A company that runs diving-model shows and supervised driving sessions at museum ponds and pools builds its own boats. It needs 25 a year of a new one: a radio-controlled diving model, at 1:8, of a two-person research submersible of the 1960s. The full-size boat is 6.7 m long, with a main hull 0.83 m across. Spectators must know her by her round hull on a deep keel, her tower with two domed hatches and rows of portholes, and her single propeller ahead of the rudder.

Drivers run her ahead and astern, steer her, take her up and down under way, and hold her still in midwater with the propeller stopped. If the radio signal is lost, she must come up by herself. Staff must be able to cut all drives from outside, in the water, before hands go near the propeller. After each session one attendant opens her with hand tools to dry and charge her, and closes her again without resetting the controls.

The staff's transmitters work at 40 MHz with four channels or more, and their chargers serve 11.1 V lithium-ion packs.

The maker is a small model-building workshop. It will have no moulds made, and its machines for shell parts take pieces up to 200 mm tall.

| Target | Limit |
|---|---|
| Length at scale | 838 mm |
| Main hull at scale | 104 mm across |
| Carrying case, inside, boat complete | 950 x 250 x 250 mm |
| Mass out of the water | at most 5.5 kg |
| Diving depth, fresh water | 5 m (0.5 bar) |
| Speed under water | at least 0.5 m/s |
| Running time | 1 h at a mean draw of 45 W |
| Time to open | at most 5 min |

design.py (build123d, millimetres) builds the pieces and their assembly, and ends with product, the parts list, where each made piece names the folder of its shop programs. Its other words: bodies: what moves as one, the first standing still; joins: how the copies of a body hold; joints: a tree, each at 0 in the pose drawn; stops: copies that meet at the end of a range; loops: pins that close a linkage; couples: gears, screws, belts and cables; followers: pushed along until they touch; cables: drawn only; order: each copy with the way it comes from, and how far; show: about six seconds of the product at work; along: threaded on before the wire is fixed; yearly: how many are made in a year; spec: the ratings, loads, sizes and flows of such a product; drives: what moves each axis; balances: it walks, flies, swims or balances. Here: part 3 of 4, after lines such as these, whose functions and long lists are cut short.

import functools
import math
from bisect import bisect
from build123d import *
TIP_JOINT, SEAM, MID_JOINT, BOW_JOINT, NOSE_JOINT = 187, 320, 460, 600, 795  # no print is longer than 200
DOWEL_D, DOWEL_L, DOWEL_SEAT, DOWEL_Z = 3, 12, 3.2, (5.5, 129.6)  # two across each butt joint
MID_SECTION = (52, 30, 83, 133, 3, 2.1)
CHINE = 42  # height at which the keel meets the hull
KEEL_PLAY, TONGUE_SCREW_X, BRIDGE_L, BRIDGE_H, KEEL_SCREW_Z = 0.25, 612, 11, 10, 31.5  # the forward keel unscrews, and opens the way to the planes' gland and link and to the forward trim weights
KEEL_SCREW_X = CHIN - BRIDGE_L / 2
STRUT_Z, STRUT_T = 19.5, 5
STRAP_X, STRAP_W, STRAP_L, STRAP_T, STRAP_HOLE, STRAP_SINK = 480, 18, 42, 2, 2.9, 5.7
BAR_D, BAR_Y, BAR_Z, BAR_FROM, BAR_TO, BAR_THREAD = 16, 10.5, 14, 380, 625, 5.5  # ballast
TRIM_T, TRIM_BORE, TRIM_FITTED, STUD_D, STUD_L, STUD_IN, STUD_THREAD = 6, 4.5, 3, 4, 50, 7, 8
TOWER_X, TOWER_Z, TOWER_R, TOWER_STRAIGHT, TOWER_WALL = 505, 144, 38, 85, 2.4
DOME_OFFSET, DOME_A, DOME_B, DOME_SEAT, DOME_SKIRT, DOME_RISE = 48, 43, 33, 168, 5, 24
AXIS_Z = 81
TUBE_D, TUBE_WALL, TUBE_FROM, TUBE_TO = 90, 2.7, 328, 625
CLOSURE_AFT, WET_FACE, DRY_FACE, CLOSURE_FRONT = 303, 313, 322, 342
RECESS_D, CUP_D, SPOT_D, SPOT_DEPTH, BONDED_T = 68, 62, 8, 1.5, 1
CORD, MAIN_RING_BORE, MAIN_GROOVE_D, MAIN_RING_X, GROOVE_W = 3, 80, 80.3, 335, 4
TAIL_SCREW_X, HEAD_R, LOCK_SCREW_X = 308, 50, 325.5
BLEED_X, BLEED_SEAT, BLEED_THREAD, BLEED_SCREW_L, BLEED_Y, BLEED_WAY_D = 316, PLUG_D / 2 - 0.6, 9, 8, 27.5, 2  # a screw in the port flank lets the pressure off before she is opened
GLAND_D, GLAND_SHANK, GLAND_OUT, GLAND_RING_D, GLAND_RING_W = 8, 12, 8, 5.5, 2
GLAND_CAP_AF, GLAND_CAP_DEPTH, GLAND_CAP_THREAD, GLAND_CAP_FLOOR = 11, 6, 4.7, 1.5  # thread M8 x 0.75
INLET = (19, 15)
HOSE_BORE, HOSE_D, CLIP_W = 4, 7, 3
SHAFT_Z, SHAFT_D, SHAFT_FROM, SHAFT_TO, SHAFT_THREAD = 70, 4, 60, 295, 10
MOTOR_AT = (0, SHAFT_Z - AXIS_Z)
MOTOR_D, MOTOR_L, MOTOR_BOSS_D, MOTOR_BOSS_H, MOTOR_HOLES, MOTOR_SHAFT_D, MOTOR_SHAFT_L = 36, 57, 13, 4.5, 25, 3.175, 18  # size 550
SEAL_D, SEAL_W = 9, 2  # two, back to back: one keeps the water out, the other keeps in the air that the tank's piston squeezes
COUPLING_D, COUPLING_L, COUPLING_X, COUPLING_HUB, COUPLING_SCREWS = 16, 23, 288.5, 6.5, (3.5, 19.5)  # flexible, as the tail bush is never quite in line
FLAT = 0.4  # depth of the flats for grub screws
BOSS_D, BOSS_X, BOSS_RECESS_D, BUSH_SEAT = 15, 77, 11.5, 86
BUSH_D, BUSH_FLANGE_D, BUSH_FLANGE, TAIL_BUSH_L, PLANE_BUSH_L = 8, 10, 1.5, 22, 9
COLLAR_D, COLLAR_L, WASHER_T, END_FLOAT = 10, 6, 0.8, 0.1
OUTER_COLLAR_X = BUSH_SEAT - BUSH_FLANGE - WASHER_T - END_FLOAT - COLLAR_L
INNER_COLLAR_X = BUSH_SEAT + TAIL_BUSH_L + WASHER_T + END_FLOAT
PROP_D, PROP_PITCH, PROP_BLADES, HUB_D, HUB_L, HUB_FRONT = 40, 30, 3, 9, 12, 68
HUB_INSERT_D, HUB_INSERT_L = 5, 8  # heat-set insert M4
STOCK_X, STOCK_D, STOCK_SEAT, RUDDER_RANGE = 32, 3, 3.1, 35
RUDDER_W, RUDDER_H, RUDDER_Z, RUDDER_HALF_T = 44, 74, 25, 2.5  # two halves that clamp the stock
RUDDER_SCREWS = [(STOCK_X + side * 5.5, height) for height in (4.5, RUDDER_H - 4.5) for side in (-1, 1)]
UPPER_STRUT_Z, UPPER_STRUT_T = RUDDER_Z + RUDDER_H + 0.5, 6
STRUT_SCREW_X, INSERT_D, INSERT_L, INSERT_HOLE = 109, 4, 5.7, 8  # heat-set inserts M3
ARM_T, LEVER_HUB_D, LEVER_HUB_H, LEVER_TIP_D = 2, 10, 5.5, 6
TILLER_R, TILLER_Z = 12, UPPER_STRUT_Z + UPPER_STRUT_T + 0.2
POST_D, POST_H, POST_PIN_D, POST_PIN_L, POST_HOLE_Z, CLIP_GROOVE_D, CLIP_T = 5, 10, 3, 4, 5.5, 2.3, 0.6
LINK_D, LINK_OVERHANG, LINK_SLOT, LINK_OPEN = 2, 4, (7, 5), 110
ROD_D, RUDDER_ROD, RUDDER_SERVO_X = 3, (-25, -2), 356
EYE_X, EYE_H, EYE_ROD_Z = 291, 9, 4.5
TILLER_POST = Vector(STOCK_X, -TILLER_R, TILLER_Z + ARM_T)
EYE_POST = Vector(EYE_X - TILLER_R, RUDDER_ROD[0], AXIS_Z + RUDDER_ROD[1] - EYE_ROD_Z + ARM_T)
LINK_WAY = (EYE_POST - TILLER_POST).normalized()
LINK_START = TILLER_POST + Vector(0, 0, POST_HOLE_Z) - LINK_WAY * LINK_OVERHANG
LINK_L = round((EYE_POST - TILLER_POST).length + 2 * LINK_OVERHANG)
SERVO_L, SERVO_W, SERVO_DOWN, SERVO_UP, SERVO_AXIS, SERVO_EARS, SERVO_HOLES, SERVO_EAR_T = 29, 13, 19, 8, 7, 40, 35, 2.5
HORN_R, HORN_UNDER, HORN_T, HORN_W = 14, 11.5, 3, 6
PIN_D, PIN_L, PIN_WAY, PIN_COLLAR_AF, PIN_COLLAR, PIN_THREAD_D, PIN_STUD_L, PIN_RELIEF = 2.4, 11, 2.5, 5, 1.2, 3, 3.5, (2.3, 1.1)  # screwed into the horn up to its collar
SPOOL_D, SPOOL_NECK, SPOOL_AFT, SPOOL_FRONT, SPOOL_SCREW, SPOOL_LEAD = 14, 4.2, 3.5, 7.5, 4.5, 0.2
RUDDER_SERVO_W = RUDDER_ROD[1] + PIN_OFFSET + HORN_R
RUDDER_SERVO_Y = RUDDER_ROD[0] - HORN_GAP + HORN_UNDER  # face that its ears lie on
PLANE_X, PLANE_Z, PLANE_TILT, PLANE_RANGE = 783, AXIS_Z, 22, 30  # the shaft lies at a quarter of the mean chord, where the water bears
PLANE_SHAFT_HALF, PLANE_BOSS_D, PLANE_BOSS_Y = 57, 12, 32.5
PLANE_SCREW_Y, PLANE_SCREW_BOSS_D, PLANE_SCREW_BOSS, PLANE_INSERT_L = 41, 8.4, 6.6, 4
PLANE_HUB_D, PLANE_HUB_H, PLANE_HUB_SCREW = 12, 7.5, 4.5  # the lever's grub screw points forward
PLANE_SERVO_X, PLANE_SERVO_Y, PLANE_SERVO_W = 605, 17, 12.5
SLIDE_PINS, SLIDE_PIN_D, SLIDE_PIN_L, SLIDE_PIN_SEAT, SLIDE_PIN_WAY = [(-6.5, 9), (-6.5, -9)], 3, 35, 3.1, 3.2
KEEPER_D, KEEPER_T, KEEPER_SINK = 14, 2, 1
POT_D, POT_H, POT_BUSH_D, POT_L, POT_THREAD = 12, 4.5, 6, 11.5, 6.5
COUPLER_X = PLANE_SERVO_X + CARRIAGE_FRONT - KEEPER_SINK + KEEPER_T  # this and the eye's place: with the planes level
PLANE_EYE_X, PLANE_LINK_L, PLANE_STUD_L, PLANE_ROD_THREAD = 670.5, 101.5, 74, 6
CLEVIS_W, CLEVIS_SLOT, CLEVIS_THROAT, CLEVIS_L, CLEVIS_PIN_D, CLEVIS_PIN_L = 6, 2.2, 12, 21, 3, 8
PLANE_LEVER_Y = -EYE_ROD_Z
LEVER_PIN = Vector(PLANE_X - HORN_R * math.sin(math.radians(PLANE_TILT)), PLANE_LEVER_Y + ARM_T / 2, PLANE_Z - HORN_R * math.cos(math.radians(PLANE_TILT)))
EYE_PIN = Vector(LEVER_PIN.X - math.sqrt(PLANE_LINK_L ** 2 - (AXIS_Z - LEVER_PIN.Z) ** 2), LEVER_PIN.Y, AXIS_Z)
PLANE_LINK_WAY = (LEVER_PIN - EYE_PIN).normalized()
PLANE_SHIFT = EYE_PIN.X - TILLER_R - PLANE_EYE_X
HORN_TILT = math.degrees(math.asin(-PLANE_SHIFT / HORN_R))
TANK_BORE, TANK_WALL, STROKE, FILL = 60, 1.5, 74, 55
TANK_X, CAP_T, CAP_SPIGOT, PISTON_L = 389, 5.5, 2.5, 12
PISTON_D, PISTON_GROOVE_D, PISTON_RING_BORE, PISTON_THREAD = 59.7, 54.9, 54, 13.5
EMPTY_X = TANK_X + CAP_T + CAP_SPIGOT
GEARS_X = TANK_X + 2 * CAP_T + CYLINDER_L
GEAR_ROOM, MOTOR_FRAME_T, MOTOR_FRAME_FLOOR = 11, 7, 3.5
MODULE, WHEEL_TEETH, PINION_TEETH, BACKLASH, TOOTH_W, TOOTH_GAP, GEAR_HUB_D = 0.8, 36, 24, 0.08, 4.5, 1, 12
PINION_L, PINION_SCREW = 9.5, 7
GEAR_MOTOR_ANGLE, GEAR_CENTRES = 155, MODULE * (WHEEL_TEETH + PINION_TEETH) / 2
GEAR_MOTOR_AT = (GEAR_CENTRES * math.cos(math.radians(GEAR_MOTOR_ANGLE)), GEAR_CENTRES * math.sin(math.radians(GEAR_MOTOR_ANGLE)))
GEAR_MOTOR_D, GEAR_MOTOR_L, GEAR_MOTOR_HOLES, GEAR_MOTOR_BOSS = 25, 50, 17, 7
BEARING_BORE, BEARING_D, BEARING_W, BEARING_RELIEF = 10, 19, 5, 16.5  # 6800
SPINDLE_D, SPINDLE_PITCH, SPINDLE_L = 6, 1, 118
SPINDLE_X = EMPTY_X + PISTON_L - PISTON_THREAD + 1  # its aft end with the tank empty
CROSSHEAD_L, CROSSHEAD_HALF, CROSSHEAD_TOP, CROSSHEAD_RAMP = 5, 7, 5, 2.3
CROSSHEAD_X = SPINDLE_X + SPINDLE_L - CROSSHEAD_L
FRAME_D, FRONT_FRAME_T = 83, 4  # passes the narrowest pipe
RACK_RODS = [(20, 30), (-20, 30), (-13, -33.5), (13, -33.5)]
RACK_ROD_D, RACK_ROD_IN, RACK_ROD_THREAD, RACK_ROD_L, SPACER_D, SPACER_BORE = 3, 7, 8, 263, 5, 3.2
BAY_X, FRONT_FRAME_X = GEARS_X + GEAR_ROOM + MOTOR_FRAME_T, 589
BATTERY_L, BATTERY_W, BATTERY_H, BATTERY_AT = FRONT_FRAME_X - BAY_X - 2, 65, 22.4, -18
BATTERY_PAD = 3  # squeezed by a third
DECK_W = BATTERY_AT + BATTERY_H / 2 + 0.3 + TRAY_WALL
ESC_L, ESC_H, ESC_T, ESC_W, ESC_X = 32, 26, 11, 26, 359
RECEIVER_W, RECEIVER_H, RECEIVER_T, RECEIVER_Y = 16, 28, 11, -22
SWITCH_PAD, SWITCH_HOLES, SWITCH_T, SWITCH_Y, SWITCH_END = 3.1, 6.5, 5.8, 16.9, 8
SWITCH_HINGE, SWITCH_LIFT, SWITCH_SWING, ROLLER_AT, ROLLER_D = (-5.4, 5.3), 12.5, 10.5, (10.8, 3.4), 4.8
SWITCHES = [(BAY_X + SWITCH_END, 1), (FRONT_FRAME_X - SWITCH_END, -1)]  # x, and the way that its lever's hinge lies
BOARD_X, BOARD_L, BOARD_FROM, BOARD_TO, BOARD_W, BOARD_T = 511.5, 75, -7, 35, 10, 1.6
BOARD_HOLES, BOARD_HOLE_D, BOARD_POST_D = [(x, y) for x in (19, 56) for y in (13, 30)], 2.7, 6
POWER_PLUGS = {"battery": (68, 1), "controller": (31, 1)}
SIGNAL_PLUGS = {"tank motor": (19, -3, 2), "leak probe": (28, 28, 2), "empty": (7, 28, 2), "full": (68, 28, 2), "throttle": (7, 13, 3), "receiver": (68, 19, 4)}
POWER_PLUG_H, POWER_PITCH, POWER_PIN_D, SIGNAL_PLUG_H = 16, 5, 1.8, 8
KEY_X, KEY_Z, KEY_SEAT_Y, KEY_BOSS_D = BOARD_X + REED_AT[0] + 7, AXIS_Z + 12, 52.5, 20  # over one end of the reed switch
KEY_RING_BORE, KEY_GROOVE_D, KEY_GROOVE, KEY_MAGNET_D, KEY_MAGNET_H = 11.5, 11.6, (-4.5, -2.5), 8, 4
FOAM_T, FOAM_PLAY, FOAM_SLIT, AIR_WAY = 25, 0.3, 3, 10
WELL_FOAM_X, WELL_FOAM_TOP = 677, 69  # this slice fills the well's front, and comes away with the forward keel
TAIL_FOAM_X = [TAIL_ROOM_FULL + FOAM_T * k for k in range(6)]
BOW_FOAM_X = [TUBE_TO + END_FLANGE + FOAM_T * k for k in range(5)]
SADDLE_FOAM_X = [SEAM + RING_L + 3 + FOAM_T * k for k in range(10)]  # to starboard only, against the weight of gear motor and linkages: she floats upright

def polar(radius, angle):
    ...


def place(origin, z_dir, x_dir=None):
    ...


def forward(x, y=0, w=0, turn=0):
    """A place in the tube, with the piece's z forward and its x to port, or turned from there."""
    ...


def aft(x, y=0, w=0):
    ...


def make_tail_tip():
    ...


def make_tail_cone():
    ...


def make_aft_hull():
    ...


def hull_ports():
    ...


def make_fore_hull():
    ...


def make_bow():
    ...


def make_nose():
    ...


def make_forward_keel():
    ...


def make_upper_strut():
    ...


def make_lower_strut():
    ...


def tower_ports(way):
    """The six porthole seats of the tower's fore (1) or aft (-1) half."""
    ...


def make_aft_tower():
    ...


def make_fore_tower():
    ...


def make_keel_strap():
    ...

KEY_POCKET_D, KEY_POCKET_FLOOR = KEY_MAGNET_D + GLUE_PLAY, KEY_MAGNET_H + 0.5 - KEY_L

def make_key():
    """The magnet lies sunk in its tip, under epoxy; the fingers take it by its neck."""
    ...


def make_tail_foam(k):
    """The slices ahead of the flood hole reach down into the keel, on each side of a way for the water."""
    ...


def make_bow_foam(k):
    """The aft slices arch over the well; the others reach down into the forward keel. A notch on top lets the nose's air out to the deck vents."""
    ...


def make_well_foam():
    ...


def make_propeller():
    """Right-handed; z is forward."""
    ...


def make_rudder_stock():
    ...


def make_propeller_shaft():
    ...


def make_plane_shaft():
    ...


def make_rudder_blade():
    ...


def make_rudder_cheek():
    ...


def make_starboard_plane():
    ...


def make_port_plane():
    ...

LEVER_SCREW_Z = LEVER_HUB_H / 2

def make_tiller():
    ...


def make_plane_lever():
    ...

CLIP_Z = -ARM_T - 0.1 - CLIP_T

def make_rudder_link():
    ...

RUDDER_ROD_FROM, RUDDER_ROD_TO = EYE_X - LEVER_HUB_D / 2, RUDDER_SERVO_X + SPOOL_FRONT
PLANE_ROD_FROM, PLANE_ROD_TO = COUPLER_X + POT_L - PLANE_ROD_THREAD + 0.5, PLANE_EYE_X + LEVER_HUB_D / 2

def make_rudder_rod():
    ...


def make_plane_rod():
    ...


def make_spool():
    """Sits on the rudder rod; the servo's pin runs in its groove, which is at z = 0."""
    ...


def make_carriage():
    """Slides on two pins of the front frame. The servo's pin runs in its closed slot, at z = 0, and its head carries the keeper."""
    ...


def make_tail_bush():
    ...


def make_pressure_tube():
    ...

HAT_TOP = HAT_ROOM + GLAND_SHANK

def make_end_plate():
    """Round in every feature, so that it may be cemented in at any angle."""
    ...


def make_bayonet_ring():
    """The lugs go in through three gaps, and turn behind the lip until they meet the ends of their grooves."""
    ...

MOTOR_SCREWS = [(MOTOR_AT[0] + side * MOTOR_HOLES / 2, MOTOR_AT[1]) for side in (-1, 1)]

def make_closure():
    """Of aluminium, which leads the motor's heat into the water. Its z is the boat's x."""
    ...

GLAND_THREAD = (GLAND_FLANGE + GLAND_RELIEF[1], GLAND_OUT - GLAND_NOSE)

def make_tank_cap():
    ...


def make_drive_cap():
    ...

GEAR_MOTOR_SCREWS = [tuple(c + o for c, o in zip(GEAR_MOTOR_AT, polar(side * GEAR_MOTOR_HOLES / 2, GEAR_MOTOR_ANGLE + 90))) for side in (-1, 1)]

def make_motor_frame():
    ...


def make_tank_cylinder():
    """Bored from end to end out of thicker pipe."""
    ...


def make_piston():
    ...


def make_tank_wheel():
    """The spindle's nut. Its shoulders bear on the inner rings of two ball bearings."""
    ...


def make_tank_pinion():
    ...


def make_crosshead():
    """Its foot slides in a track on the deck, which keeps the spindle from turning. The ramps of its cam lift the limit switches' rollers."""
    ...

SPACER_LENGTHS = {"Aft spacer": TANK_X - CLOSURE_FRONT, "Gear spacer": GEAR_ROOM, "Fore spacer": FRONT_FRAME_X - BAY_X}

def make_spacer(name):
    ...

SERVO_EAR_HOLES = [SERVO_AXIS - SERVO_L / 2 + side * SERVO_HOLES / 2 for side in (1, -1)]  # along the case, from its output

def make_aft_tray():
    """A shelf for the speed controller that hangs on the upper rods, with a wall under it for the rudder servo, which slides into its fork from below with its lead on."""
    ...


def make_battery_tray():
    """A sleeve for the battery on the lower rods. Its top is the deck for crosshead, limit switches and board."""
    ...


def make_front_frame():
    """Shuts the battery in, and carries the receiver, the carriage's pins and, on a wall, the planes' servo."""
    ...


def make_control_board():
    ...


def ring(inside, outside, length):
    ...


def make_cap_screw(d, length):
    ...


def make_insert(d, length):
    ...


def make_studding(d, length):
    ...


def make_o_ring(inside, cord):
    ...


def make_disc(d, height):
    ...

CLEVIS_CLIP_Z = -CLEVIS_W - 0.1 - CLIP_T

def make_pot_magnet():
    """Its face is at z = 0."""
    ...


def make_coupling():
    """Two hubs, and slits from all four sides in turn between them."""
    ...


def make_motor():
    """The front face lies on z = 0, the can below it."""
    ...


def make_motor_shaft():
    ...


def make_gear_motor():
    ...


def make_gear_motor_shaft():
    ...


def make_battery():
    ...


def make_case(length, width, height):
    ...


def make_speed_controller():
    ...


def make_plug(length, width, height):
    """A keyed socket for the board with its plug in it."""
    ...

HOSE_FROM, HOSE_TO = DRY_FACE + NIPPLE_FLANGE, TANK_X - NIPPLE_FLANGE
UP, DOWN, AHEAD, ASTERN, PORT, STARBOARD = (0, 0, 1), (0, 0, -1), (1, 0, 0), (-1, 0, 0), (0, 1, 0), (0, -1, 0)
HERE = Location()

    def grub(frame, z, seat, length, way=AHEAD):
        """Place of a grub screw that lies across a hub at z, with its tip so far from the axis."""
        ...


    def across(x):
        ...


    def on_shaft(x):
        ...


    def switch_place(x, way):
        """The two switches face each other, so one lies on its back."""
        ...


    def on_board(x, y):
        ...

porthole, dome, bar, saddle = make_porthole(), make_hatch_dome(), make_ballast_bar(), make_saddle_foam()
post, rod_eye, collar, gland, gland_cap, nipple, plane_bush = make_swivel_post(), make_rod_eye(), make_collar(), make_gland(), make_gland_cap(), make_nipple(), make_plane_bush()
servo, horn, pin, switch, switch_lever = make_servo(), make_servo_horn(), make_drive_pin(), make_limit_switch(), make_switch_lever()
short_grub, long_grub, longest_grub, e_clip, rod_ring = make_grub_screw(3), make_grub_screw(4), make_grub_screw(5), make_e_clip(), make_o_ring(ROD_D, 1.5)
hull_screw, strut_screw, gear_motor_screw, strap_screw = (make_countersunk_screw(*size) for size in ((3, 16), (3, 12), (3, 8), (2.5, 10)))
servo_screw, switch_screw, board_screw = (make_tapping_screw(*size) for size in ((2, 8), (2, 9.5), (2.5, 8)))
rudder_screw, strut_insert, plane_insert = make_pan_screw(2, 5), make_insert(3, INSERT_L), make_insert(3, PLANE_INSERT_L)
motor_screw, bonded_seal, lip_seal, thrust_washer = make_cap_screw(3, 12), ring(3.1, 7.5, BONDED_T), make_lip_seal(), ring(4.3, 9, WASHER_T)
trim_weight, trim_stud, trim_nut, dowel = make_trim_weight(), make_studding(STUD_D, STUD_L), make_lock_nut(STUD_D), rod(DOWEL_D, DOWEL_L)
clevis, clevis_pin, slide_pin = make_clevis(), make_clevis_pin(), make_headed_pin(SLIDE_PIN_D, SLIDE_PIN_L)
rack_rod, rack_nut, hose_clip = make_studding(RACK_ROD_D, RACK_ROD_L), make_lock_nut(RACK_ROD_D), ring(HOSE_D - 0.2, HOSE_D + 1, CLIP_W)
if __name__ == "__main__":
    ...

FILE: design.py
    spacers = {name: make_spacer(name) for name in SPACER_LENGTHS}
    outer_ring, inner_ring = ring(13.3, BEARING_D, BEARING_W), ring(BEARING_BORE, 12.9, BEARING_W)
    power_plug = make_plug(10.2, 5.2, POWER_PLUG_H)
    signal_plugs = {poles: make_plug(2 * poles + 2, 4.5, SIGNAL_PLUG_H) for poles in (2, 3, 4)}

    planes = Location((PLANE_X, 0, PLANE_Z), (0, PLANE_TILT, 0))
    plane_lever = planes * place((0, PLANE_LEVER_Y, 0), PORT, DOWN)
    plane_servo = place((PLANE_SERVO_X, PLANE_SERVO_Y, AXIS_Z + PLANE_SERVO_W), STARBOARD, UP)
    plane_horn = plane_servo * Rot(0, 0, 180 - HORN_TILT)
    rudder_servo = place((RUDDER_SERVO_X, RUDDER_SERVO_Y, AXIS_Z + RUDDER_SERVO_W), STARBOARD, ASTERN)
    rudder_horn = rudder_servo * Rot(0, 0, 90)
    spool = forward(RUDDER_SERVO_X, *RUDDER_ROD, 270)
    clevis_pins = [place(at + Vector(0, -CLEVIS_W / 2, 0), STARBOARD, UP) for at in (EYE_PIN, LEVER_PIN)]
    blade = place((0, 0, RUDDER_Z), STARBOARD, AHEAD)
    tiller = place((STOCK_X, 0, TILLER_Z), UP, STARBOARD)

    eyes = [place((EYE_X, EYE_POST.Y, EYE_POST.Z - ARM_T), UP, ASTERN), place((PLANE_EYE_X + PLANE_SHIFT, PLANE_LEVER_Y, AXIS_Z), PORT, AHEAD)]
    posts = [place(at, UP, (LINK_WAY.X, LINK_WAY.Y, 0)) for at in (TILLER_POST, EYE_POST)]
    collars = [on_shaft(OUTER_COLLAR_X), on_shaft(INNER_COLLAR_X)]
    motor = aft(DRY_FACE, *MOTOR_AT)
    motor_face = GEARS_X + GEAR_ROOM + MOTOR_FRAME_FLOOR
    gear_motor = forward(motor_face, *GEAR_MOTOR_AT, GEAR_MOTOR_ANGLE + 90) * Rot(180, 0, 0)
    pinion_turn = GEAR_MOTOR_ANGLE + 180 / PINION_TEETH
    pinion = forward(GEARS_X + TOOTH_GAP, *GEAR_MOTOR_AT, pinion_turn)
    crosshead = forward(CROSSHEAD_X + FILL)
    bearings = [forward(GEARS_X - BEARING_W), forward(GEARS_X + GEAR_ROOM)]
    switches = [switch_place(*s) for s in SWITCHES]
    gland_seats = [aft(WET_FACE, *RUDDER_ROD), forward(TUBE_TO + HAT_TOP)]
    bleed = place((BLEED_X, BLEED_SEAT, AXIS_Z), PORT)
    bar_ends = [place((x, side * BAR_Y, BAR_Z), way) for x, way in ((BAR_FROM, ASTERN), (BAR_TO, AHEAD)) for side in (-1, 1)]
    key = place((KEY_X, KEY_SEAT_Y, KEY_Z), PORT)

    assembly = Compound(children=[
        HERE * make_aft_hull(),  # Aft hull-1
        HERE * make_fore_hull(),  # Fore hull-1
        HERE * make_bow(),  # Bow-1
        HERE * make_nose(),  # Nose-1
        HERE * make_forward_keel(),  # Forward keel-1
        HERE * make_tail_cone(),  # Tail cone-1
        HERE * make_tail_tip(),  # Tail tip-1
        *[place((x - DOWEL_L / 2, 0, z), AHEAD) * dowel for x in (MID_JOINT, BOW_JOINT) for z in DOWEL_Z],  # Hull dowel
        HERE * make_aft_tower(),  # Aft tower-1
        HERE * make_fore_tower(),  # Fore tower-1
        *[place((TOWER_X + way * DOME_OFFSET, 0, DOME_SEAT), UP, (way, 0, 0)) * dome for way in (-1, 1)],  # Hatch dome
        *[seat * porthole for seat in tower_ports(-1) + tower_ports(1) + hull_ports()],  # Porthole
        Location((0, 0, UPPER_STRUT_Z)) * make_upper_strut(),  # Upper strut-1
        Location((0, 0, STRUT_Z)) * make_lower_strut(),  # Lower strut-1
        *[place((STRUT_SCREW_X, 0, z), way) * strut_insert for z, way in ((UPPER_STRUT_Z, UP), (STRUT_Z + STRUT_T, DOWN))],  # Strut insert
        place((STRUT_SCREW_X, 0, UPPER_STRUT_Z + UPPER_STRUT_T - 0.04), UP) * strut_screw,  # Strut screw-1
        place((STRUT_SCREW_X, 0, STRUT_Z + 0.04), DOWN) * strut_screw,  # Strut screw-2
        *[Location((BAR_FROM, side * BAR_Y, BAR_Z)) * bar for side in (-1, 1)],  # Ballast bar
        *[at * Pos(0, 0, STUD_L - STUD_IN) * trim_stud for at in bar_ends],  # Trim stud
        *[at * Pos(0, 0, k * TRIM_T) * trim_weight for at in bar_ends for k in range(TRIM_FITTED)],  # Trim weight
        *[at * Pos(0, 0, TRIM_FITTED * TRIM_T) * trim_nut for at in bar_ends],  # Trim nut
        key * make_key(),  # Key-1
        key * Pos(0, 0, KEY_POCKET_FLOOR - KEY_MAGNET_H) * make_disc(KEY_MAGNET_D, KEY_MAGNET_H),  # Key magnet-1
        key * Pos(0, 0, sum(KEY_GROOVE) / 2) * make_o_ring(KEY_RING_BORE, 1.5),  # Key O-ring-1
        Location((STRAP_X, 0, 0)) * make_keel_strap(),  # Keel strap-1
        *[place((STRAP_X, side * BAR_Y, 0.05), DOWN) * strap_screw for side in (-1, 1)],  # Strap screw
        *[place((TONGUE_SCREW_X, side * BAR_Y, 0.05), DOWN) * strap_screw for side in (-1, 1)],  # Tongue screw
        place((KEEL_SCREW_X, 0, CHINE), DOWN) * strut_insert,  # Keel insert-1
        place((KEEL_SCREW_X, 0, KEEL_SCREW_Z + 0.04), DOWN) * hull_screw,  # Keel screw-1
        across(TAIL_FOAM_X[0]) * make_tail_foam(0),  # Tail foam A-1
        across(TAIL_FOAM_X[1]) * make_tail_foam(1),  # Tail foam B-1
        across(TAIL_FOAM_X[2]) * make_tail_foam(2),  # Tail foam C-1
        across(TAIL_FOAM_X[3]) * make_tail_foam(3),  # Tail foam D-1
        across(TAIL_FOAM_X[4]) * make_tail_foam(4),  # Tail foam E-1
        across(TAIL_FOAM_X[5]) * make_tail_foam(5),  # Tail foam F-1
        across(BOW_FOAM_X[0]) * make_bow_foam(0),  # Bow foam A-1
        across(BOW_FOAM_X[1]) * make_bow_foam(1),  # Bow foam B-1
        across(BOW_FOAM_X[2]) * make_bow_foam(2),  # Bow foam C-1
        across(BOW_FOAM_X[3]) * make_bow_foam(3),  # Bow foam D-1
        across(BOW_FOAM_X[4]) * make_bow_foam(4),  # Bow foam E-1
        across(WELL_FOAM_X) * make_well_foam(),  # Well foam-1
        *[place((x + FOAM_T, 0, 0), ASTERN, STARBOARD) * saddle for x in SADDLE_FOAM_X],  # Saddle foam

        forward(TUBE_FROM) * make_pressure_tube(),  # Pressure tube-1
        forward(TUBE_TO) * make_end_plate(),  # End plate-1
        forward(SEAM) * make_bayonet_ring(),  # Bayonet ring-1
        forward(0) * make_closure(),  # Closure-1
        forward(MAIN_RING_X) * make_o_ring(MAIN_RING_BORE, CORD),  # Closure O-ring-1
        *[place((TAIL_SCREW_X, 0, AXIS_Z + side * (HEAD_R - 0.04)), (0, 0, side)) * hull_screw for side in (1, -1)],  # Hull screw
        place((LOCK_SCREW_X, 0, MID_SECTION[3] - 0.04), UP) * hull_screw,  # Hull screw-3
        *[seat * gland for seat in gland_seats],  # Gland
        *[seat * Pos(0, 0, GLAND_OUT - GLAND_RING_W / 2) * rod_ring for seat in gland_seats],  # Rod O-ring
        *[seat * Pos(0, 0, GLAND_OUT) * gland_cap for seat in gland_seats],  # Gland cap
        forward(DRY_FACE, *INLET) * nipple,  # Nipple-1
        aft(TANK_X, *INLET) * nipple,  # Nipple-2
        bleed * Pos(0, 0, BONDED_T) * make_cap_screw(3, BLEED_SCREW_L),  # Bleed screw-1
        forward(HOSE_FROM, *INLET) * ring(HOSE_BORE, HOSE_D, HOSE_TO - HOSE_FROM),  # Hose-1
        *[forward(x, *INLET) * hose_clip for x in (HOSE_FROM + 1.5, HOSE_TO - 1.5 - CLIP_W)],  # Hose clip

        motor * make_motor(),  # Motor-1
        motor * Rot(0, 0, 90) * make_motor_shaft(),  # Motor shaft-1
        forward(WET_FACE, *MOTOR_AT) * lip_seal,  # Lip seal-1
        aft(WET_FACE + 2 * SEAL_W, *MOTOR_AT) * lip_seal,  # Lip seal-2
        *[aft(WET_FACE + SPOT_DEPTH, *at) * bonded_seal for at in MOTOR_SCREWS],  # Seal washer
        bleed * bonded_seal,  # Seal washer-3
        *[aft(WET_FACE + SPOT_DEPTH - BONDED_T, *at) * motor_screw for at in MOTOR_SCREWS],  # Motor screw
        on_shaft(COUPLING_X) * make_coupling(),  # Coupling-1
        on_shaft(SHAFT_FROM) * make_propeller_shaft(),  # Propeller shaft-1
        on_shaft(BUSH_SEAT) * make_tail_bush(),  # Tail bush-1
        *[at * collar for at in collars],  # Collar
        *[on_shaft(x) * thrust_washer for x in (BUSH_SEAT - BUSH_FLANGE - WASHER_T, BUSH_SEAT + TAIL_BUSH_L)],  # Thrust washer
        on_shaft(HUB_FRONT - HUB_L) * Rot(0, 0, 160) * make_propeller(),  # Propeller-1
        on_shaft(HUB_FRONT) * make_insert(SHAFT_D, HUB_INSERT_L),  # Propeller insert-1

        place((STOCK_X, 0, STRUT_Z), UP, PORT) * make_rudder_stock(),  # Rudder stock-1
        blade * make_rudder_blade(),  # Rudder blade-1
        blade * make_rudder_cheek(),  # Rudder cheek-1
        *[blade * Pos(x, y, RUDDER_HALF_T) * rudder_screw for x, y in RUDDER_SCREWS],  # Rudder screw
        tiller * make_tiller(),  # Tiller-1
        *[at * post for at in posts],  # Swivel post
        *[at * Pos(0, 0, CLIP_Z) * e_clip for at in posts],  # E-clip
        *[at * Pos(0, 0, CLEVIS_CLIP_Z) * e_clip for at in clevis_pins],  # Clevis clip
        place(LINK_START, LINK_WAY) * make_rudder_link(),  # Rudder link-1
        *[at * rod_eye for at in eyes],  # Rod eye
        forward(RUDDER_ROD_FROM, *RUDDER_ROD) * make_rudder_rod(),  # Rudder rod-1
        spool * make_spool(),  # Spool-1
        *[at * servo for at in (rudder_servo, plane_servo)],  # Servo
        *[at * horn for at in (rudder_horn, plane_horn)],  # Servo horn
        *[at * Pos(x, 0, SERVO_EAR_T) * servo_screw for at in (rudder_servo, plane_servo) for x in SERVO_EAR_HOLES],  # Servo screw
        rudder_horn * Pos(HORN_R, 0, HORN_UNDER) * Rot(180, 0, 0) * pin,  # Drive pin-1
        plane_horn * Pos(HORN_R, 0, HORN_UNDER + HORN_T) * pin,  # Drive pin-2

        *[forward(FRONT_FRAME_X + SLIDE_PIN_L, *at) * slide_pin for at in SLIDE_PINS],  # Slide pin
        forward(PLANE_SERVO_X + PLANE_SHIFT) * make_carriage(),  # Carriage-1
        aft(COUPLER_X + PLANE_SHIFT) * make_disc(KEEPER_D, KEEPER_T),  # Keeper-1
        forward(COUPLER_X + PLANE_SHIFT) * make_pot_magnet(),  # Coupler magnet-1
        forward(PLANE_ROD_FROM + PLANE_SHIFT) * make_plane_rod(),  # Plane rod-1
        *[place(at, PLANE_LINK_WAY * way, PORT) * clevis for at, way in ((EYE_PIN, 1), (LEVER_PIN, -1))],  # Clevis
        *[at * clevis_pin for at in clevis_pins],  # Clevis pin
        place(EYE_PIN + PLANE_LINK_WAY * (PLANE_LINK_L + PLANE_STUD_L) / 2, PLANE_LINK_WAY) * make_studding(ROD_D, PLANE_STUD_L),  # Plane link-1
        planes * place((0, -PLANE_SHAFT_HALF, 0), PORT, UP) * make_plane_shaft(),  # Plane shaft-1
        *[place((PLANE_X, side * PLANE_BOSS_Y, PLANE_Z), (0, -side, 0)) * plane_bush for side in (-1, 1)],  # Plane bush
        plane_lever * make_plane_lever(),  # Plane lever-1
        planes * make_starboard_plane(),  # Starboard plane-1
        planes * make_port_plane(),  # Port plane-1
        *[planes * Pos(0, side * PLANE_SCREW_Y, PLANE_SCREW_BOSS) * plane_insert for side in (-1, 1)],  # Plane insert

        forward(TANK_X) * make_tank_cap(),  # Tank cap-1
        forward(TANK_X + CAP_T) * make_tank_cylinder(),  # Tank cylinder-1
        forward(GEARS_X - CAP_T) * make_drive_cap(),  # Drive cap-1
        forward(EMPTY_X + FILL) * make_piston(),  # Piston-1
        forward(EMPTY_X + FILL + PISTON_L / 2) * make_o_ring(PISTON_RING_BORE, CORD),  # Piston O-ring-1
        forward(SPINDLE_X + FILL + SPINDLE_L) * make_studding(SPINDLE_D, SPINDLE_L),  # Spindle-1
        crosshead * make_crosshead(),  # Crosshead-1
        forward(GEARS_X, turn=GEAR_MOTOR_ANGLE) * make_tank_wheel(),  # Tank wheel-1
        *[at * outer_ring for at in bearings],  # Bearing outer ring
        *[at * inner_ring for at in bearings],  # Bearing inner ring
        pinion * make_tank_pinion(),  # Tank pinion-1
        forward(GEARS_X + GEAR_ROOM) * make_motor_frame(),  # Motor frame-1
        gear_motor * make_gear_motor(),  # Gear motor-1
        forward(motor_face, *GEAR_MOTOR_AT, pinion_turn) * Rot(180, 0, 0) * make_gear_motor_shaft(),  # Gear motor shaft-1
        *[aft(GEARS_X + GEAR_ROOM + 0.04, *at) * gear_motor_screw for at in GEAR_MOTOR_SCREWS],  # Gear motor screw

        *[forward(CLOSURE_FRONT - RACK_ROD_IN + RACK_ROD_L, *at) * rack_rod for at in RACK_RODS],  # Rack rod
        *[forward(FRONT_FRAME_X + FRONT_FRAME_T, *at, 30) * rack_nut for at in RACK_RODS],  # Rack nut
        *[forward(CLOSURE_FRONT, *at) * spacers["Aft spacer"] for at in RACK_RODS[2:]],  # Aft spacer
        *[forward(GEARS_X, *at) * spacers["Gear spacer"] for at in RACK_RODS],  # Gear spacer
        *[forward(BAY_X, *at) * spacers["Fore spacer"] for at in RACK_RODS[:2]],  # Fore spacer
        forward(CLOSURE_FRONT) * make_aft_tray(),  # Aft tray-1
        forward(BAY_X) * make_battery_tray(),  # Battery tray-1
        forward(FRONT_FRAME_X) * make_front_frame(),  # Front frame-1
        forward(BAY_X, 0, BATTERY_AT) * make_battery(),  # Battery-1
        forward(BAY_X + BATTERY_L, 0, BATTERY_AT) * make_case(40, 14, BATTERY_PAD),  # Battery pad-1
        Location((ESC_X, 0, AXIS_Z + ESC_W)) * make_speed_controller(),  # Speed controller-1
        forward(FRONT_FRAME_X + FRONT_FRAME_T, RECEIVER_Y) * make_case(RECEIVER_W, RECEIVER_H, RECEIVER_T),  # Receiver-1
        aft(TANK_X, 0, -36) * make_case(14, 9, 2),  # Leak probe-1
        *[at * switch for at in switches],  # Limit switch
        *[at * switch_lever for at in switches],  # Switch lever
        *[Location((x + side * SWITCH_HOLES / 2, SWITCH_Y, AXIS_Z + DECK_W + SWITCH_PAD + SWITCH_T)) * switch_screw for x, _ in SWITCHES for side in (-1, 1)],  # Switch screw
        Location((BOARD_X, 0, AXIS_Z + BOARD_W)) * make_control_board(),  # Control board-1
        *[on_board(*at) * board_screw for at in BOARD_HOLES],  # Board screw
        *[on_board(*at) * power_plug for at in POWER_PLUGS.values()],  # Power plug
        *[on_board(x, y) * signal_plugs[2] for x, y, poles in SIGNAL_PLUGS.values() if poles == 2],  # Two-pole plug
        on_board(*SIGNAL_PLUGS["throttle"][:2]) * signal_plugs[3],  # Three-pole plug-1
        on_board(*SIGNAL_PLUGS["receiver"][:2]) * signal_plugs[4],  # Four-pole plug-1

        *[grub(at, COLLAR_L / 2, SHAFT_D / 2, 3) * short_grub for at in collars],  # Collar screw
        grub(on_shaft(COUPLING_X), COUPLING_SCREWS[0], SHAFT_D / 2 - FLAT, 5) * longest_grub,  # Coupling screw-1
        grub(on_shaft(COUPLING_X), COUPLING_SCREWS[1], MOTOR_SHAFT_D / 2 - FLAT, 5) * longest_grub,  # Coupling screw-2
        grub(tiller, LEVER_SCREW_Z, STOCK_D / 2 - FLAT, 4, ASTERN) * long_grub,  # Hub screw-1
        grub(plane_lever, PLANE_HUB_SCREW, SHAFT_D / 2 - FLAT, 4, STARBOARD) * long_grub,  # Hub screw-2
        grub(pinion, PINION_SCREW, SHAFT_D / 2 - FLAT, 4) * long_grub,  # Hub screw-3
        *[grub(planes * Pos(0, side * PLANE_SCREW_Y), 0, SHAFT_D / 2 - FLAT, 5, UP) * longest_grub for side in (-1, 1)],  # Plane screw
        grub(crosshead, CROSSHEAD_L / 2, SPINDLE_D / 2, 4, ASTERN) * long_grub,  # Hub screw-4
        grub(spool, SPOOL_SCREW, ROD_D / 2, 4) * long_grub,  # Spool screw-1
        *[grub(at, POST_HOLE_Z, LINK_D / 2 + 0.13, 3, UP) * short_grub for at in posts],  # Link screw
        grub(eyes[0], EYE_ROD_Z, ROD_D / 2, 3, UP) * short_grub,  # Link screw-3
        grub(eyes[1], EYE_ROD_Z, ROD_D / 2, 3, UP) * short_grub,  # Link screw-4
    ])


def copies(name, *numbers):
    return [f"{name}-{n}" for n in numbers or (1,)]


def made(name, material, finish, **more):
    return {name: {"folder": name.lower().replace(" ", "_"), "material": material, "finish": finish, **more}}


def thread(male, d, start, end):
    return {"male": male, "d": d, "pitch": {2: 0.4, 3: 0.5, 4: 0.7, 6: 1, 8: 0.75}[d], "from": start, "to": end}


def bought(name, what, material, finish, grams, **more):
    return {name: {"bought": what, "material": material, "finish": finish, "grams": grams, **more}}


YELLOW, GREY, BLACK, STEEL, PVC = "#e6d200 paint", "#a9a49a plastic", "black plastic", "stainless steel", "#80868a plastic"
TAIL_FOAMS, BOW_FOAMS = [f"Tail foam {k}" for k in "ABCDEF"], [f"Bow foam {k}" for k in "ABCDE"]
MADE = [
    ("PETG", YELLOW, ["Aft hull", "Fore hull", "Bow", "Nose", "Tail cone", "Tail tip", "Aft tower", "Fore tower", "Hatch dome", "Upper strut", "Lower strut"]),
    ("PETG", BLACK, ["Forward keel"]),
    ("PETG", GREY, ["Starboard plane", "Port plane", "Aft tray", "Battery tray", "Front frame", "Carriage"]),
    ("PA12", "#d9d6c4 plastic", ["Propeller"]),
    ("acrylic", "#3a2e22 plastic", ["Porthole"]),
    ("foam", "#9fc4dc plastic", [*TAIL_FOAMS, *BOW_FOAMS, "Well foam", "Saddle foam"]),
    ("PVC", PVC, ["Pressure tube", "End plate", "Bayonet ring", "Tank cap", "Tank cylinder", "Drive cap", "Piston", "Motor frame", "Key"]),
    ("aluminium 6061-T6", "anodised aluminium", ["Closure"]),
    ("aluminium 5052-H32", "#a9a49a anodised aluminium", ["Rudder blade", "Rudder cheek"]),
    ("stainless steel 304", STEEL, ["Ballast bar", "Trim weight", "Keel strap"]),
    ("stainless steel 316", STEEL, ["Propeller shaft", "Rudder stock", "Rudder link", "Rudder rod", "Plane rod", "Plane shaft", "Drive pin"]),
    ("brass C360", "brass", ["Gland", "Gland cap", "Nipple", "Collar", "Rod eye", "Spool", "Plane lever", "Crosshead", "Tank wheel", "Tank pinion", *SPACER_LENGTHS]),
    ("brass C360", "nickel", ["Tiller", "Swivel post"]),
    ("phosphor bronze", "bronze", ["Tail bush", "Plane bush"]),
    ("FR4", "green plastic", ["Control board"]),
]
STAINLESS = {"Strut screw": "ISO10642 M3x12", "Strap screw": "ISO10642 M2.5x10", "Tongue screw": "ISO10642 M2.5x10", "Hull screw": "ISO10642 M3x16", "Keel screw": "ISO10642 M3x16",
             "Gear motor screw": "ISO10642 M3x8", "Motor screw": "ISO4762 M3x12", "Bleed screw": f"ISO4762 M3x{BLEED_SCREW_L}",
             "Rudder screw": "ISO7045 M2x5", "Servo screw": "TAPPING 2x8", "Switch screw": "TAPPING 2x9.5", "Board screw": "TAPPING 2.5x8",
             "Collar screw": "ISO4026 M3x3", "Link screw": "ISO4026 M3x3", "Coupling screw": "ISO4026 M3x5", "Hub screw": "ISO4026 M3x4", "Spool screw": "ISO4026 M3x4", "Plane screw": "ISO4026 M3x5",
             "Trim stud": f"ROD M4x{STUD_L}", "Trim nut": "ISO10511 M4", "Plane link": f"ROD M3x{PLANE_STUD_L}", "Rack nut": "ISO10511 M3", "Rack rod": f"ROD M3x{RACK_ROD_L}", "Spindle": f"ROD M6x{SPINDLE_L}",
             "E-clip": "DIN6799 2.3", "Clevis clip": "DIN6799 2.3", "Hull dowel": f"ISO2338 {DOWEL_D}x{DOWEL_L}"}
O_RINGS = {"Closure O-ring": f"ORING {MAIN_RING_BORE}x{CORD}", "Piston O-ring": f"ORING {PISTON_RING_BORE}x{CORD}", "Rod O-ring": f"ORING {ROD_D}x1.5", "Key O-ring": f"ORING {KEY_RING_BORE}x1.5"}
MOTOR = "brushed DC motor 550, slow wound, 12 V, 7000 rpm, 0.04 N m at 3 A, 12 A stalled, with suppression capacitors"
GEAR_MOTOR = "gear motor 25 mm, 12 V, 500 rpm, 20.4:1, 0.09 N m at 1.1 A, with suppression capacitor"
SERVO = "hobby servo mini 22 g, metal gears, aluminium arm tapped M3, 5 V, 0.3 N m, 60 deg in 0.2 s"
SWITCH = "subminiature microswitch with roller lever, changeover, 13 x 6, 3 A"

pieces = {name: entry for material, finish, names in MADE for piece in names for name, entry in made(piece, material, finish).items()}
pieces["Propeller shaft"]["threads"] = [thread(True, SHAFT_D, [0, 0, 0], [0, 0, SHAFT_THREAD])]
pieces["Plane rod"]["threads"] = [thread(True, ROD_D, [0, 0, 0], [0, 0, PLANE_ROD_THREAD])]
pieces["Drive pin"]["threads"] = [thread(True, PIN_THREAD_D, [0, 0, -PIN_STUD_L], [0, 0, -PIN_RELIEF[1]])]
pieces["Gland"]["threads"] = [thread(True, GLAND_D, *([0, 0, z] for z in GLAND_THREAD))]
pieces["Gland cap"]["threads"] = [thread(False, GLAND_D, [0, 0, -GLAND_CAP_DEPTH], [0, 0, GLAND_CAP_THREAD - GLAND_CAP_DEPTH])]
pieces["Closure"]["threads"] = [thread(False, RACK_ROD_D, [y, w, CLOSURE_FRONT], [y, w, CLOSURE_FRONT - RACK_ROD_THREAD]) for y, w in RACK_RODS]
pieces |= {name: {"bought": what, "material": "stainless steel 316", "finish": STEEL} for name, what in STAINLESS.items()}
pieces |= {name: {"bought": what, "material": "rubber NBR", "finish": "black rubber"} for name, what in O_RINGS.items()}
pieces |= {
    "Key magnet": {"bought": f"MAGNET {KEY_MAGNET_D}x{KEY_MAGNET_H}"},
    "Strut insert": {"bought": f"INSERT M3x{INSERT_L}"},
    "Keel insert": {"bought": f"INSERT M3x{INSERT_L}"},
    "Plane insert": {"bought": f"INSERT M3x{PLANE_INSERT_L}"},
    "Propeller insert": {"bought": f"INSERT M4x{HUB_INSERT_L}"},
    "Bearing outer ring": {"bought": "BEARING 6800"},
    "Bearing inner ring": {"bought": "BEARING 6800"},
    **bought("Thrust washer", "ptfe washer M4, 4.3 x 9 x 0.8", "PTFE", "white plastic", 0.1),
    **bought("Seal washer", "bonded seal M3, 7.5 x 1, stainless steel ring with nitrile lip", "stainless steel 316", STEEL, 0.2),
    **bought("Lip seal", f"rotary shaft seal 3.17 x {SEAL_D} x {SEAL_W}, NBR", "rubber NBR", "black rubber", 0.2),
    **bought("Coupling", f"flexible slit coupling {COUPLING_D} x {COUPLING_L}, bores 3.175 and 4, 0.5 N m, 2 deg, stainless", "stainless steel 303", STEEL, 25,
             threads=[thread(False, 3, [SHAFT_D / 2, 0, z], [COUPLING_D / 2, 0, z]) for z in COUPLING_SCREWS]),

    **bought("Coupler magnet", f"neodymium pot magnet {POT_D} x {POT_H} with threaded bush M3, 40 N", "steel", "nickel", 4.5, threads=[thread(False, ROD_D, [0, 0, POT_L], [0, 0, POT_L - POT_THREAD])]),
    **bought("Keeper", f"steel counter disc for magnets, {KEEPER_D} x {KEEPER_T}, nickel plated", "steel", "nickel", 2.4),
    **bought("Slide pin", f"headed pin ISO2341 A {SLIDE_PIN_D} x {SLIDE_PIN_L}, stainless", "stainless steel 303", STEEL, 2.1),
    **bought("Clevis", "clevis M3, long fork, for a 3 mm pin, stainless", "stainless steel 303", STEEL, 3.8, threads=[thread(False, ROD_D, [0, 0, CLEVIS_L], [0, 0, CLEVIS_THROAT])]),
    **bought("Clevis pin", f"clevis pin {CLEVIS_PIN_D} x {CLEVIS_PIN_L} with groove, stainless", "stainless steel 303", STEEL, 0.6),
    **bought("Hose", "silicone hose 4 x 7", "silicone", "white rubber", 2, tube=HOSE_D),
    **bought("Hose clip", "spring hose clip 7 mm", "stainless spring steel 301", STEEL, 0.4),
    **bought("Battery pad", f"self-adhesive foam pad 40 x 14 x {BATTERY_PAD}", "foam", "black rubber", 0.1),
    **bought("Motor", MOTOR, "steel", "zinc steel", 215, threads=[thread(False, 3, [s * MOTOR_HOLES / 2, 0, 0], [s * MOTOR_HOLES / 2, 0, -4]) for s in (-1, 1)]),
    **bought("Motor shaft", MOTOR, "stainless steel 420", STEEL, 5),
    **bought("Gear motor", GEAR_MOTOR, "steel", "zinc steel", 83, threads=[thread(False, 3, [s * GEAR_MOTOR_HOLES / 2, 0, 0], [s * GEAR_MOTOR_HOLES / 2, 0, -6]) for s in (-1, 1)]),
    **bought("Gear motor shaft", GEAR_MOTOR, "steel", "steel", 2),
    **bought("Servo", SERVO, "PA6-GF30", BLACK, 20),
    **bought("Servo horn", SERVO, "aluminium", "aluminium", 2, threads=[thread(False, PIN_THREAD_D, [HORN_R, 0, HORN_UNDER], [HORN_R, 0, HORN_UNDER + HORN_T])]),
    **bought("Limit switch", SWITCH, "PBT-GF30", BLACK, 0.5),
    **bought("Switch lever", SWITCH, "stainless spring steel 301", STEEL, 0.1),
    **bought("Battery", "lithium-ion battery pack 3 x 21700, 11.1 V 5 Ah, with 20 A protection board and thermistor", "lithium-ion cells", "blue plastic", 230),
    **bought("Speed controller", "reversing speed controller for brushed motors, 12 V 20 A", "aluminium", "red paint", 25),
    **bought("Receiver", "radio receiver 40 MHz, 6 channels, 5 V", "ABS", BLACK, 10),
    **bought("Leak probe", "water sensor pad with two gilt electrodes", "FR4", "green plastic", 0.5),
    **bought("Power plug", "connector pair XT30, 15 A", "PA6", "yellow plastic", 2),
    **bought("Two-pole plug", "connector pair JST PH, 2 poles, 2 A", "PA6", "white plastic", 0.3),
    **bought("Three-pole plug", "connector pair JST PH, 3 poles, 2 A", "PA6", "white plastic", 0.4),
    **bought("Four-pole plug", "connector pair JST PH, 4 poles, 2 A", "PA6", "white plastic", 0.5),
}

bodies = {
    "hull": ["Aft hull-1"],
    "propeller": ["Motor shaft-1", "Coupling-1", "Propeller shaft-1", "Propeller-1", "Propeller insert-1", *copies("Collar", 1, 2), *copies("Collar screw", 1, 2), *copies("Coupling screw", 1, 2)],
    "rudder": ["Rudder stock-1", "Rudder blade-1", "Rudder cheek-1", "Tiller-1", "Hub screw-1", *copies("Rudder screw", 1, 2, 3, 4)],
    "rudder link": ["Rudder link-1", *copies("Swivel post", 1, 2), *copies("E-clip", 1, 2), *copies("Link screw", 1, 2)],
    "rudder rod": ["Rudder rod-1", "Rod eye-1", "Link screw-3", "Spool-1", "Spool screw-1"],
    "rudder servo": ["Servo horn-1", "Drive pin-1"],
    "planes": ["Plane shaft-1", "Plane lever-1", "Starboard plane-1", "Port plane-1", *copies("Plane insert", 1, 2), "Hub screw-2", *copies("Plane screw", 1, 2)],
    "plane link": ["Plane link-1", *copies("Clevis", 1, 2), *copies("Clevis pin", 1, 2), *copies("Clevis clip", 1, 2)],
    "plane rod": ["Plane rod-1", "Rod eye-2", "Link screw-4", "Coupler magnet-1", "Keeper-1", "Carriage-1"],
    "plane servo": ["Servo horn-2", "Drive pin-2"],
    "piston": ["Piston-1", "Piston O-ring-1", "Spindle-1", "Crosshead-1", "Hub screw-4"],
    "tank wheel": ["Tank wheel-1", *copies("Bearing inner ring", 1, 2)],
    "tank pinion": ["Tank pinion-1", "Gear motor shaft-1", "Hub screw-3"],
    "empty switch": ["Switch lever-1"],
    "full switch": ["Switch lever-2"],
}


def joint(name, kind, at, axis, on="hull", moves=None, **more):
    return {"name": name, "type": kind, "on": on, "moves": moves or name, "at": list(at), "axis": axis, **more}


def inside(x, y, w):
    return [x, y, AXIS_Z + w]


X, Y, Z = [1, 0, 0], [0, 1, 0], [0, 0, 1]
joints = [
    joint("propeller", "hinge", inside(BUSH_SEAT + TAIL_BUSH_L / 2, *MOTOR_AT), X),
    joint("rudder", "hinge", (STOCK_X, 0, UPPER_STRUT_Z), Z, range=[-RUDDER_RANGE, RUDDER_RANGE]),
    joint("rudder link", "hinge", TILLER_POST, Z, on="rudder"),
    joint("rudder rod", "slide", inside(DRY_FACE, *RUDDER_ROD), X),
    joint("rudder servo", "hinge", inside(RUDDER_SERVO_X, RUDDER_SERVO_Y - SERVO_UP, RUDDER_SERVO_W), Y),
    joint("planes", "hinge", (PLANE_X, 0, PLANE_Z), Y, range=[-PLANE_RANGE - PLANE_TILT, PLANE_RANGE - PLANE_TILT]),
    joint("plane link", "hinge", LEVER_PIN, Y, on="planes"),
    joint("plane rod", "slide", inside(TUBE_TO + HAT_TOP, 0, 0), X),
    joint("plane servo", "hinge", inside(PLANE_SERVO_X, PLANE_SERVO_Y - SERVO_UP, PLANE_SERVO_W), Y),
    # From stop to stop; the limit switches halt it 1.5 short of each
    joint("tank", "slide", inside(EMPTY_X + FILL, 0, 0), X, moves="piston", range=[-FILL, STROKE - FILL]),
    joint("tank wheel", "hinge", inside(GEARS_X, 0, 0), X),
    joint("tank pinion", "hinge", inside(GEARS_X + GEAR_ROOM + MOTOR_FRAME_FLOOR, *GEAR_MOTOR_AT), X),
    *(joint(name, "hinge", inside(x - way * SWITCH_HINGE[0], SWITCH_Y - SWITCH_HINGE[1], DECK_W + SWITCH_PAD + SWITCH_T / 2), [0, 0, -way], range=[0, SWITCH_SWING])
      for name, (x, way) in zip(("empty switch", "full switch"), SWITCHES)),
]

SADDLES = len(SADDLE_FOAM_X)
GLUED = [
    ("Aft hull-1", "Fore hull-1"), ("Fore hull-1", "Bow-1"), ("Bow-1", "Nose-1"), ("Tail cone-1", "Tail tip-1"),
    ("Aft tower-1", "Aft hull-1"), ("Fore tower-1", "Fore hull-1"), ("Aft tower-1", "Fore tower-1"), ("Hatch dome-1", "Aft tower-1"), ("Hatch dome-2", "Fore tower-1"),
    *((f"Porthole-{n + 1}", ("Aft tower-1", "Fore tower-1", "Fore hull-1")[n // 6]) for n in range(14)),
    ("Upper strut-1", "Tail tip-1"), ("Lower strut-1", "Tail tip-1"), ("Tail bush-1", "Tail tip-1"), ("Plane bush-1", "Bow-1"), ("Plane bush-2", "Bow-1"),
    ("Ballast bar-1", "Aft hull-1"), ("Ballast bar-2", "Aft hull-1"),
    ("Pressure tube-1", "Aft hull-1"), ("Pressure tube-1", "Fore hull-1"), ("End plate-1", "Pressure tube-1"), ("Bayonet ring-1", "Pressure tube-1"),
    ("Gland-1", "Closure-1"), ("Gland-2", "End plate-1"), ("Nipple-1", "Closure-1"), ("Nipple-2", "Tank cap-1"),
    ("Tank cylinder-1", "Tank cap-1"), ("Keeper-1", "Carriage-1"), ("Slide pin-1", "Front frame-1"), ("Slide pin-2", "Front frame-1"), ("Key magnet-1", "Key-1"),
    *((f"Hull dowel-{n + 1}", "Fore hull-1") for n in range(4)),
    ("Tail foam A-1", "Tail tip-1"), ("Bow foam A-1", "End plate-1"), ("Well foam-1", "Forward keel-1"),
    *((f"{a}-1", f"{b}-1") for foams in (TAIL_FOAMS, BOW_FOAMS) for a, b in zip(foams, foams[1:])),
    *((f"Saddle foam-{n + 1}", "Pressure tube-1") for n in range(SADDLES)),
]
LOCKED = [("Spindle-1", "Piston-1"), ("Crosshead-1", "Spindle-1"), ("Propeller insert-1", "Propeller shaft-1"), ("Hub screw-3", "Tank pinion-1"),
          ("Coupler magnet-1", "Plane rod-1"), ("Spool screw-1", "Spool-1"), *((f"Link screw-{n + 2}", f"Rod eye-{n}") for n in (1, 2)),
          *((f"Drive pin-{n}", f"Servo horn-{n}") for n in (1, 2)), *(("Plane link-1", f"Clevis-{n}") for n in (1, 2)), *((f"Trim stud-{n + 1}", f"Ballast bar-{n % 2 + 1}") for n in range(4)),
          *((f"Collar screw-{n}", f"Collar-{n}") for n in (1, 2)), *((screw, "Coupling-1") for screw in copies("Coupling screw", 1, 2)),
          *((screw, "Motor-1") for screw in copies("Motor screw", 1, 2)), *((screw, "Gear motor-1") for screw in copies("Gear motor screw", 1, 2)),
          *((screw, "Rudder cheek-1") for screw in copies("Rudder screw", 1, 2, 3, 4)), *((stud, "Closure-1") for stud in copies("Rack rod", 1, 2, 3, 4))]
TAPED = [("Speed controller-1", "Aft tray-1"), ("Receiver-1", "Front frame-1"), ("Leak probe-1", "Tank cap-1"), ("Battery pad-1", "Battery-1")]
PRESSED = [("Lip seal-1", "Closure-1"), ("Lip seal-2", "Closure-1"), ("Key O-ring-1", "Fore hull-1"),
           ("Bearing outer ring-1", "Drive cap-1"), ("Bearing outer ring-2", "Motor frame-1"), ("Bearing inner ring-1", "Tank wheel-1"), ("Bearing inner ring-2", "Tank wheel-1")]
HEAT_SET = [("Strut insert-1", "Tail tip-1"), ("Strut insert-2", "Tail tip-1"), ("Keel insert-1", "Bow-1"), ("Plane insert-1", "Starboard plane-1"), ("Plane insert-2", "Port plane-1"), ("Propeller insert-1", "Propeller-1")]
BARBED = [("Hose-1", "Nipple-1"), ("Hose-1", "Nipple-2")]
CLAMPED = [("Hose clip-1", "Hose-1"), ("Hose clip-2", "Hose-1")]
# Only the sockets are soldered, and the plugs pull out of them; each pair is one piece
PLUGS = [*copies("Power plug", 1, 2), *copies("Two-pole plug", 1, 2, 3, 4), "Three-pole plug-1", "Four-pole plug-1"]
joins = [*([*pair, "glue"] for pair in GLUED + LOCKED + TAPED), *([*pair, "press"] for pair in PRESSED + HEAT_SET + BARBED), *([*pair, "clamp"] for pair in CLAMPED),
         *([plug, "Control board-1", "solder"] for plug in PLUGS), ["Coupler magnet-1", "Keeper-1", "magnet"]]


def put(names, way=None, travel=20):
    return {"put": [names] if isinstance(names, str) else names, **({"from": list(way), "travel": travel} if way else {})}


def group(name, *steps):
    return {"group": name, "steps": list(steps)}


def out_of(location):
    return tuple(location.z_axis.direction)


BACK, LEFT, RIGHT, ABOVE, BELOW = (-1, 0, 0), (0, 1, 0), (0, -1, 0), (0, 0, 1), (0, 0, -1)
PLANE_UP, PLANE_AHEAD = ((x, 0, z) for x, z in (polar(1, 90 - PLANE_TILT), polar(1, -PLANE_TILT)))
CLIP_WAY = (-LINK_WAY.X, -LINK_WAY.Y, 0)


def trim(studs, way):
    """Studs, weights and nuts at one end of the ballast bars."""
    return [put(copies("Trim stud", *studs), way), *(put(copies("Trim weight", *((n - 1) * TRIM_FITTED + k + 1 for n in studs)), way, STUD_L) for k in range(TRIM_FITTED)),
            put(copies("Trim nut", *studs), way, STUD_L)]


order = [
    group("plane rod", put("Plane rod-1"), put("Coupler magnet-1", BACK)),
    group("tube", put("End plate-1"), put("Gland-2", X), put("Rod O-ring-2", X), put("Gland cap-2", X), put("@plane rod", BACK, 60), put("Rod eye-2", X), put("Link screw-4", LEFT),
          put("Pressure tube-1", BACK, 40), put("Bayonet ring-1", BACK)),
    group("piston", put("Piston-1"), put("Piston O-ring-1", BACK), put("Spindle-1", X)),
    # The wheel is pressed in while the cap is loose, with an anvil through the cap's relief on the inner ring. Turning the wheel then runs the cap down the spindle
    group("drive cap", put("Drive cap-1"), put(["Bearing outer ring-1", "Bearing inner ring-1"], X), put("Tank wheel-1", X)),
    group("tank", put("Tank cap-1"), put("Nipple-2", BACK), put("Leak probe-1", BACK), put("Tank cylinder-1", X), put("@piston", X, 50), put("@drive cap", X, 100)),
    # This bearing is drawn onto the wheel by a nut on the spindle and a sleeve on the inner ring, so that no balls take the force
    group("tank drive", put("Motor frame-1"), put(["Bearing outer ring-2", "Bearing inner ring-2"], BACK), put(["Gear motor-1", "Gear motor shaft-1"], X),
          put(copies("Gear motor screw", 1, 2), BACK), put("Tank pinion-1", BACK), put("Hub screw-3", (0, *polar(1, GEAR_MOTOR_ANGLE + 180 / PINION_TEETH)))),
    group("aft tray", put("Aft tray-1"), put(["Servo-1", "Servo horn-1"], BELOW), put(copies("Servo screw", 1, 2), RIGHT), put("Drive pin-1", LEFT), put("Speed controller-1", ABOVE)),
    group("front frame", put("Front frame-1"), put(["Servo-2", "Servo horn-2"], X), put(copies("Servo screw", 3, 4), RIGHT), put("Drive pin-2", RIGHT),
          put("Carriage-1", RIGHT, 30), put("Keeper-1", X), put(copies("Slide pin", 1, 2), X, 40), put("Receiver-1", X)),
    group("board", put("Control board-1"), put(PLUGS, ABOVE)),
    group("tail", put("Tail cone-1"), put("Tail tip-1", BACK), put("Tail bush-1", BACK, 40), *(put(f"{name}-1", X, 200) for name in TAIL_FOAMS),
          put("Strut insert-1", ABOVE), put("Strut insert-2", BELOW), put("Upper strut-1", ABOVE), put("Strut screw-1", ABOVE), put("Lower strut-1", BELOW, 30), put("Strut screw-2", BELOW)),
    group("propeller", put("Propeller-1"), put("Propeller insert-1", X)),
    group("stern", put("Closure-1"), put("Lip seal-2", BACK), put("Lip seal-1", BACK), put("Gland-1", BACK, 30), put("Rod O-ring-1", BACK), put("Gland cap-1", BACK), put("Nipple-1", X, 30),
          put("Closure O-ring-1", X), put(["Motor-1", "Motor shaft-1"], X, 45), put(copies("Seal washer", 1, 2), BACK), put(copies("Motor screw", 1, 2), BACK, 25),
          put("Hose-1", X, 70), put(copies("Hose clip", 1), X, 70), put(copies("Hose clip", 2), X),
          put(copies("Rack rod", 1, 2, 3, 4), X, 60), put("@aft tray", X, 260),
          put("Spool-1", (0, -0.35, -1), 40), put("Rudder rod-1", BACK, 80), put("Spool screw-1", BELOW), put(copies("Aft spacer", 1, 2), X, 260),
          put("@tank", X, 230), put(copies("Gear spacer", 1, 2, 3, 4), X, 120), put("@tank drive", X, 120), put("Crosshead-1", X, 40), put("Hub screw-4", RIGHT),
          put("Battery tray-1", X, 100), put("Battery-1", X, 100), put("Battery pad-1", X),
          *({"put": [f"Limit switch-{n}", f"Switch lever-{n}"], "path": [[0, 0, 13], [0, 40, 0]]} for n in (1, 2)), {"put": copies("Switch screw", 1, 2, 3, 4), "path": [[0, 0, 11], [0, -3, 0], [0, 0, 35]]},
          {"put": ["@board"], "path": [[0, 0, 1], [90, 0, 0]]}, put(copies("Board screw", 1, 2, 3, 4), ABOVE, 35),
          put(copies("Fore spacer", 1, 2), X, 100), put("@front frame", X), put(copies("Rack nut", 1, 2, 3, 4), X, 30),
          put("Coupling-1", BACK), put("Coupling screw-2", ABOVE, 60), put("Propeller shaft-1", BACK), put("Coupling screw-1", ABOVE),
          put("Collar-2", BACK, 60), put("Collar screw-2", ABOVE), put("Thrust washer-2", BACK, 60),
          put("Rod eye-1", BACK), put("Link screw-3", ABOVE), put("Swivel post-2", ABOVE), put("E-clip-2", CLIP_WAY),
          put("@tail", BACK, 280), put("Hull screw-1", ABOVE), put("Hull screw-2", BELOW, 60), put("Seal washer-3", LEFT), put("Bleed screw-1", LEFT),
          put("Thrust washer-1", BACK, 25), put("Collar-1", BACK, 25), put("Collar screw-1", ABOVE, 12), put("@propeller", BACK, 60),
          put("Rudder stock-1", ABOVE, 100), put("Rudder blade-1", RIGHT), put("Rudder cheek-1", LEFT), put(copies("Rudder screw", 1, 2, 3, 4), RIGHT),
          put("Tiller-1", ABOVE), put("Hub screw-1", LEFT), put("Swivel post-1", ABOVE), put("E-clip-1", CLIP_WAY),
          put("Rudder link-1", tuple(-LINK_WAY), LINK_L + 5), put("Link screw-1", ABOVE), put("Link screw-2", ABOVE, 60)),
    group("plane link", put("Plane link-1"), put("Clevis-1", tuple(-PLANE_LINK_WAY)), put("Clevis-2", tuple(PLANE_LINK_WAY))),
    group("ballast", put("Ballast bar-1"), *trim([1], BACK)),
    group("port ballast", put("Ballast bar-2"), *trim([2], BACK)),
    group("forward keel", put("Forward keel-1"), put("Well foam-1", ABOVE, 40)),
    group("key", put("Key-1"), put("Key magnet-1", RIGHT), put("Key O-ring-1", RIGHT)),
    put("Fore hull-1"), put(copies("Hull dowel", 1, 2), BACK), put(copies("Hull dowel", 3, 4), X), put("Aft hull-1", BACK), put("@tube", BACK, 380),
    put("@ballast", BACK, 320), put("@port ballast", BACK, 320), put("Keel strap-1", BELOW), put(copies("Strap screw", 1, 2), BELOW), *trim([3, 4], X),
    put("@plane link", X), put("Clevis pin-1", RIGHT), put("Clevis clip-1", BELOW),
    *(put(f"Saddle foam-{n + 1}", X, 290) for n in range(SADDLES)), *(put(f"{name}-1", X, 170) for name in BOW_FOAMS),
    put("Bow-1", X, 190), put("Plane bush-1", RIGHT), put("Plane bush-2", LEFT),
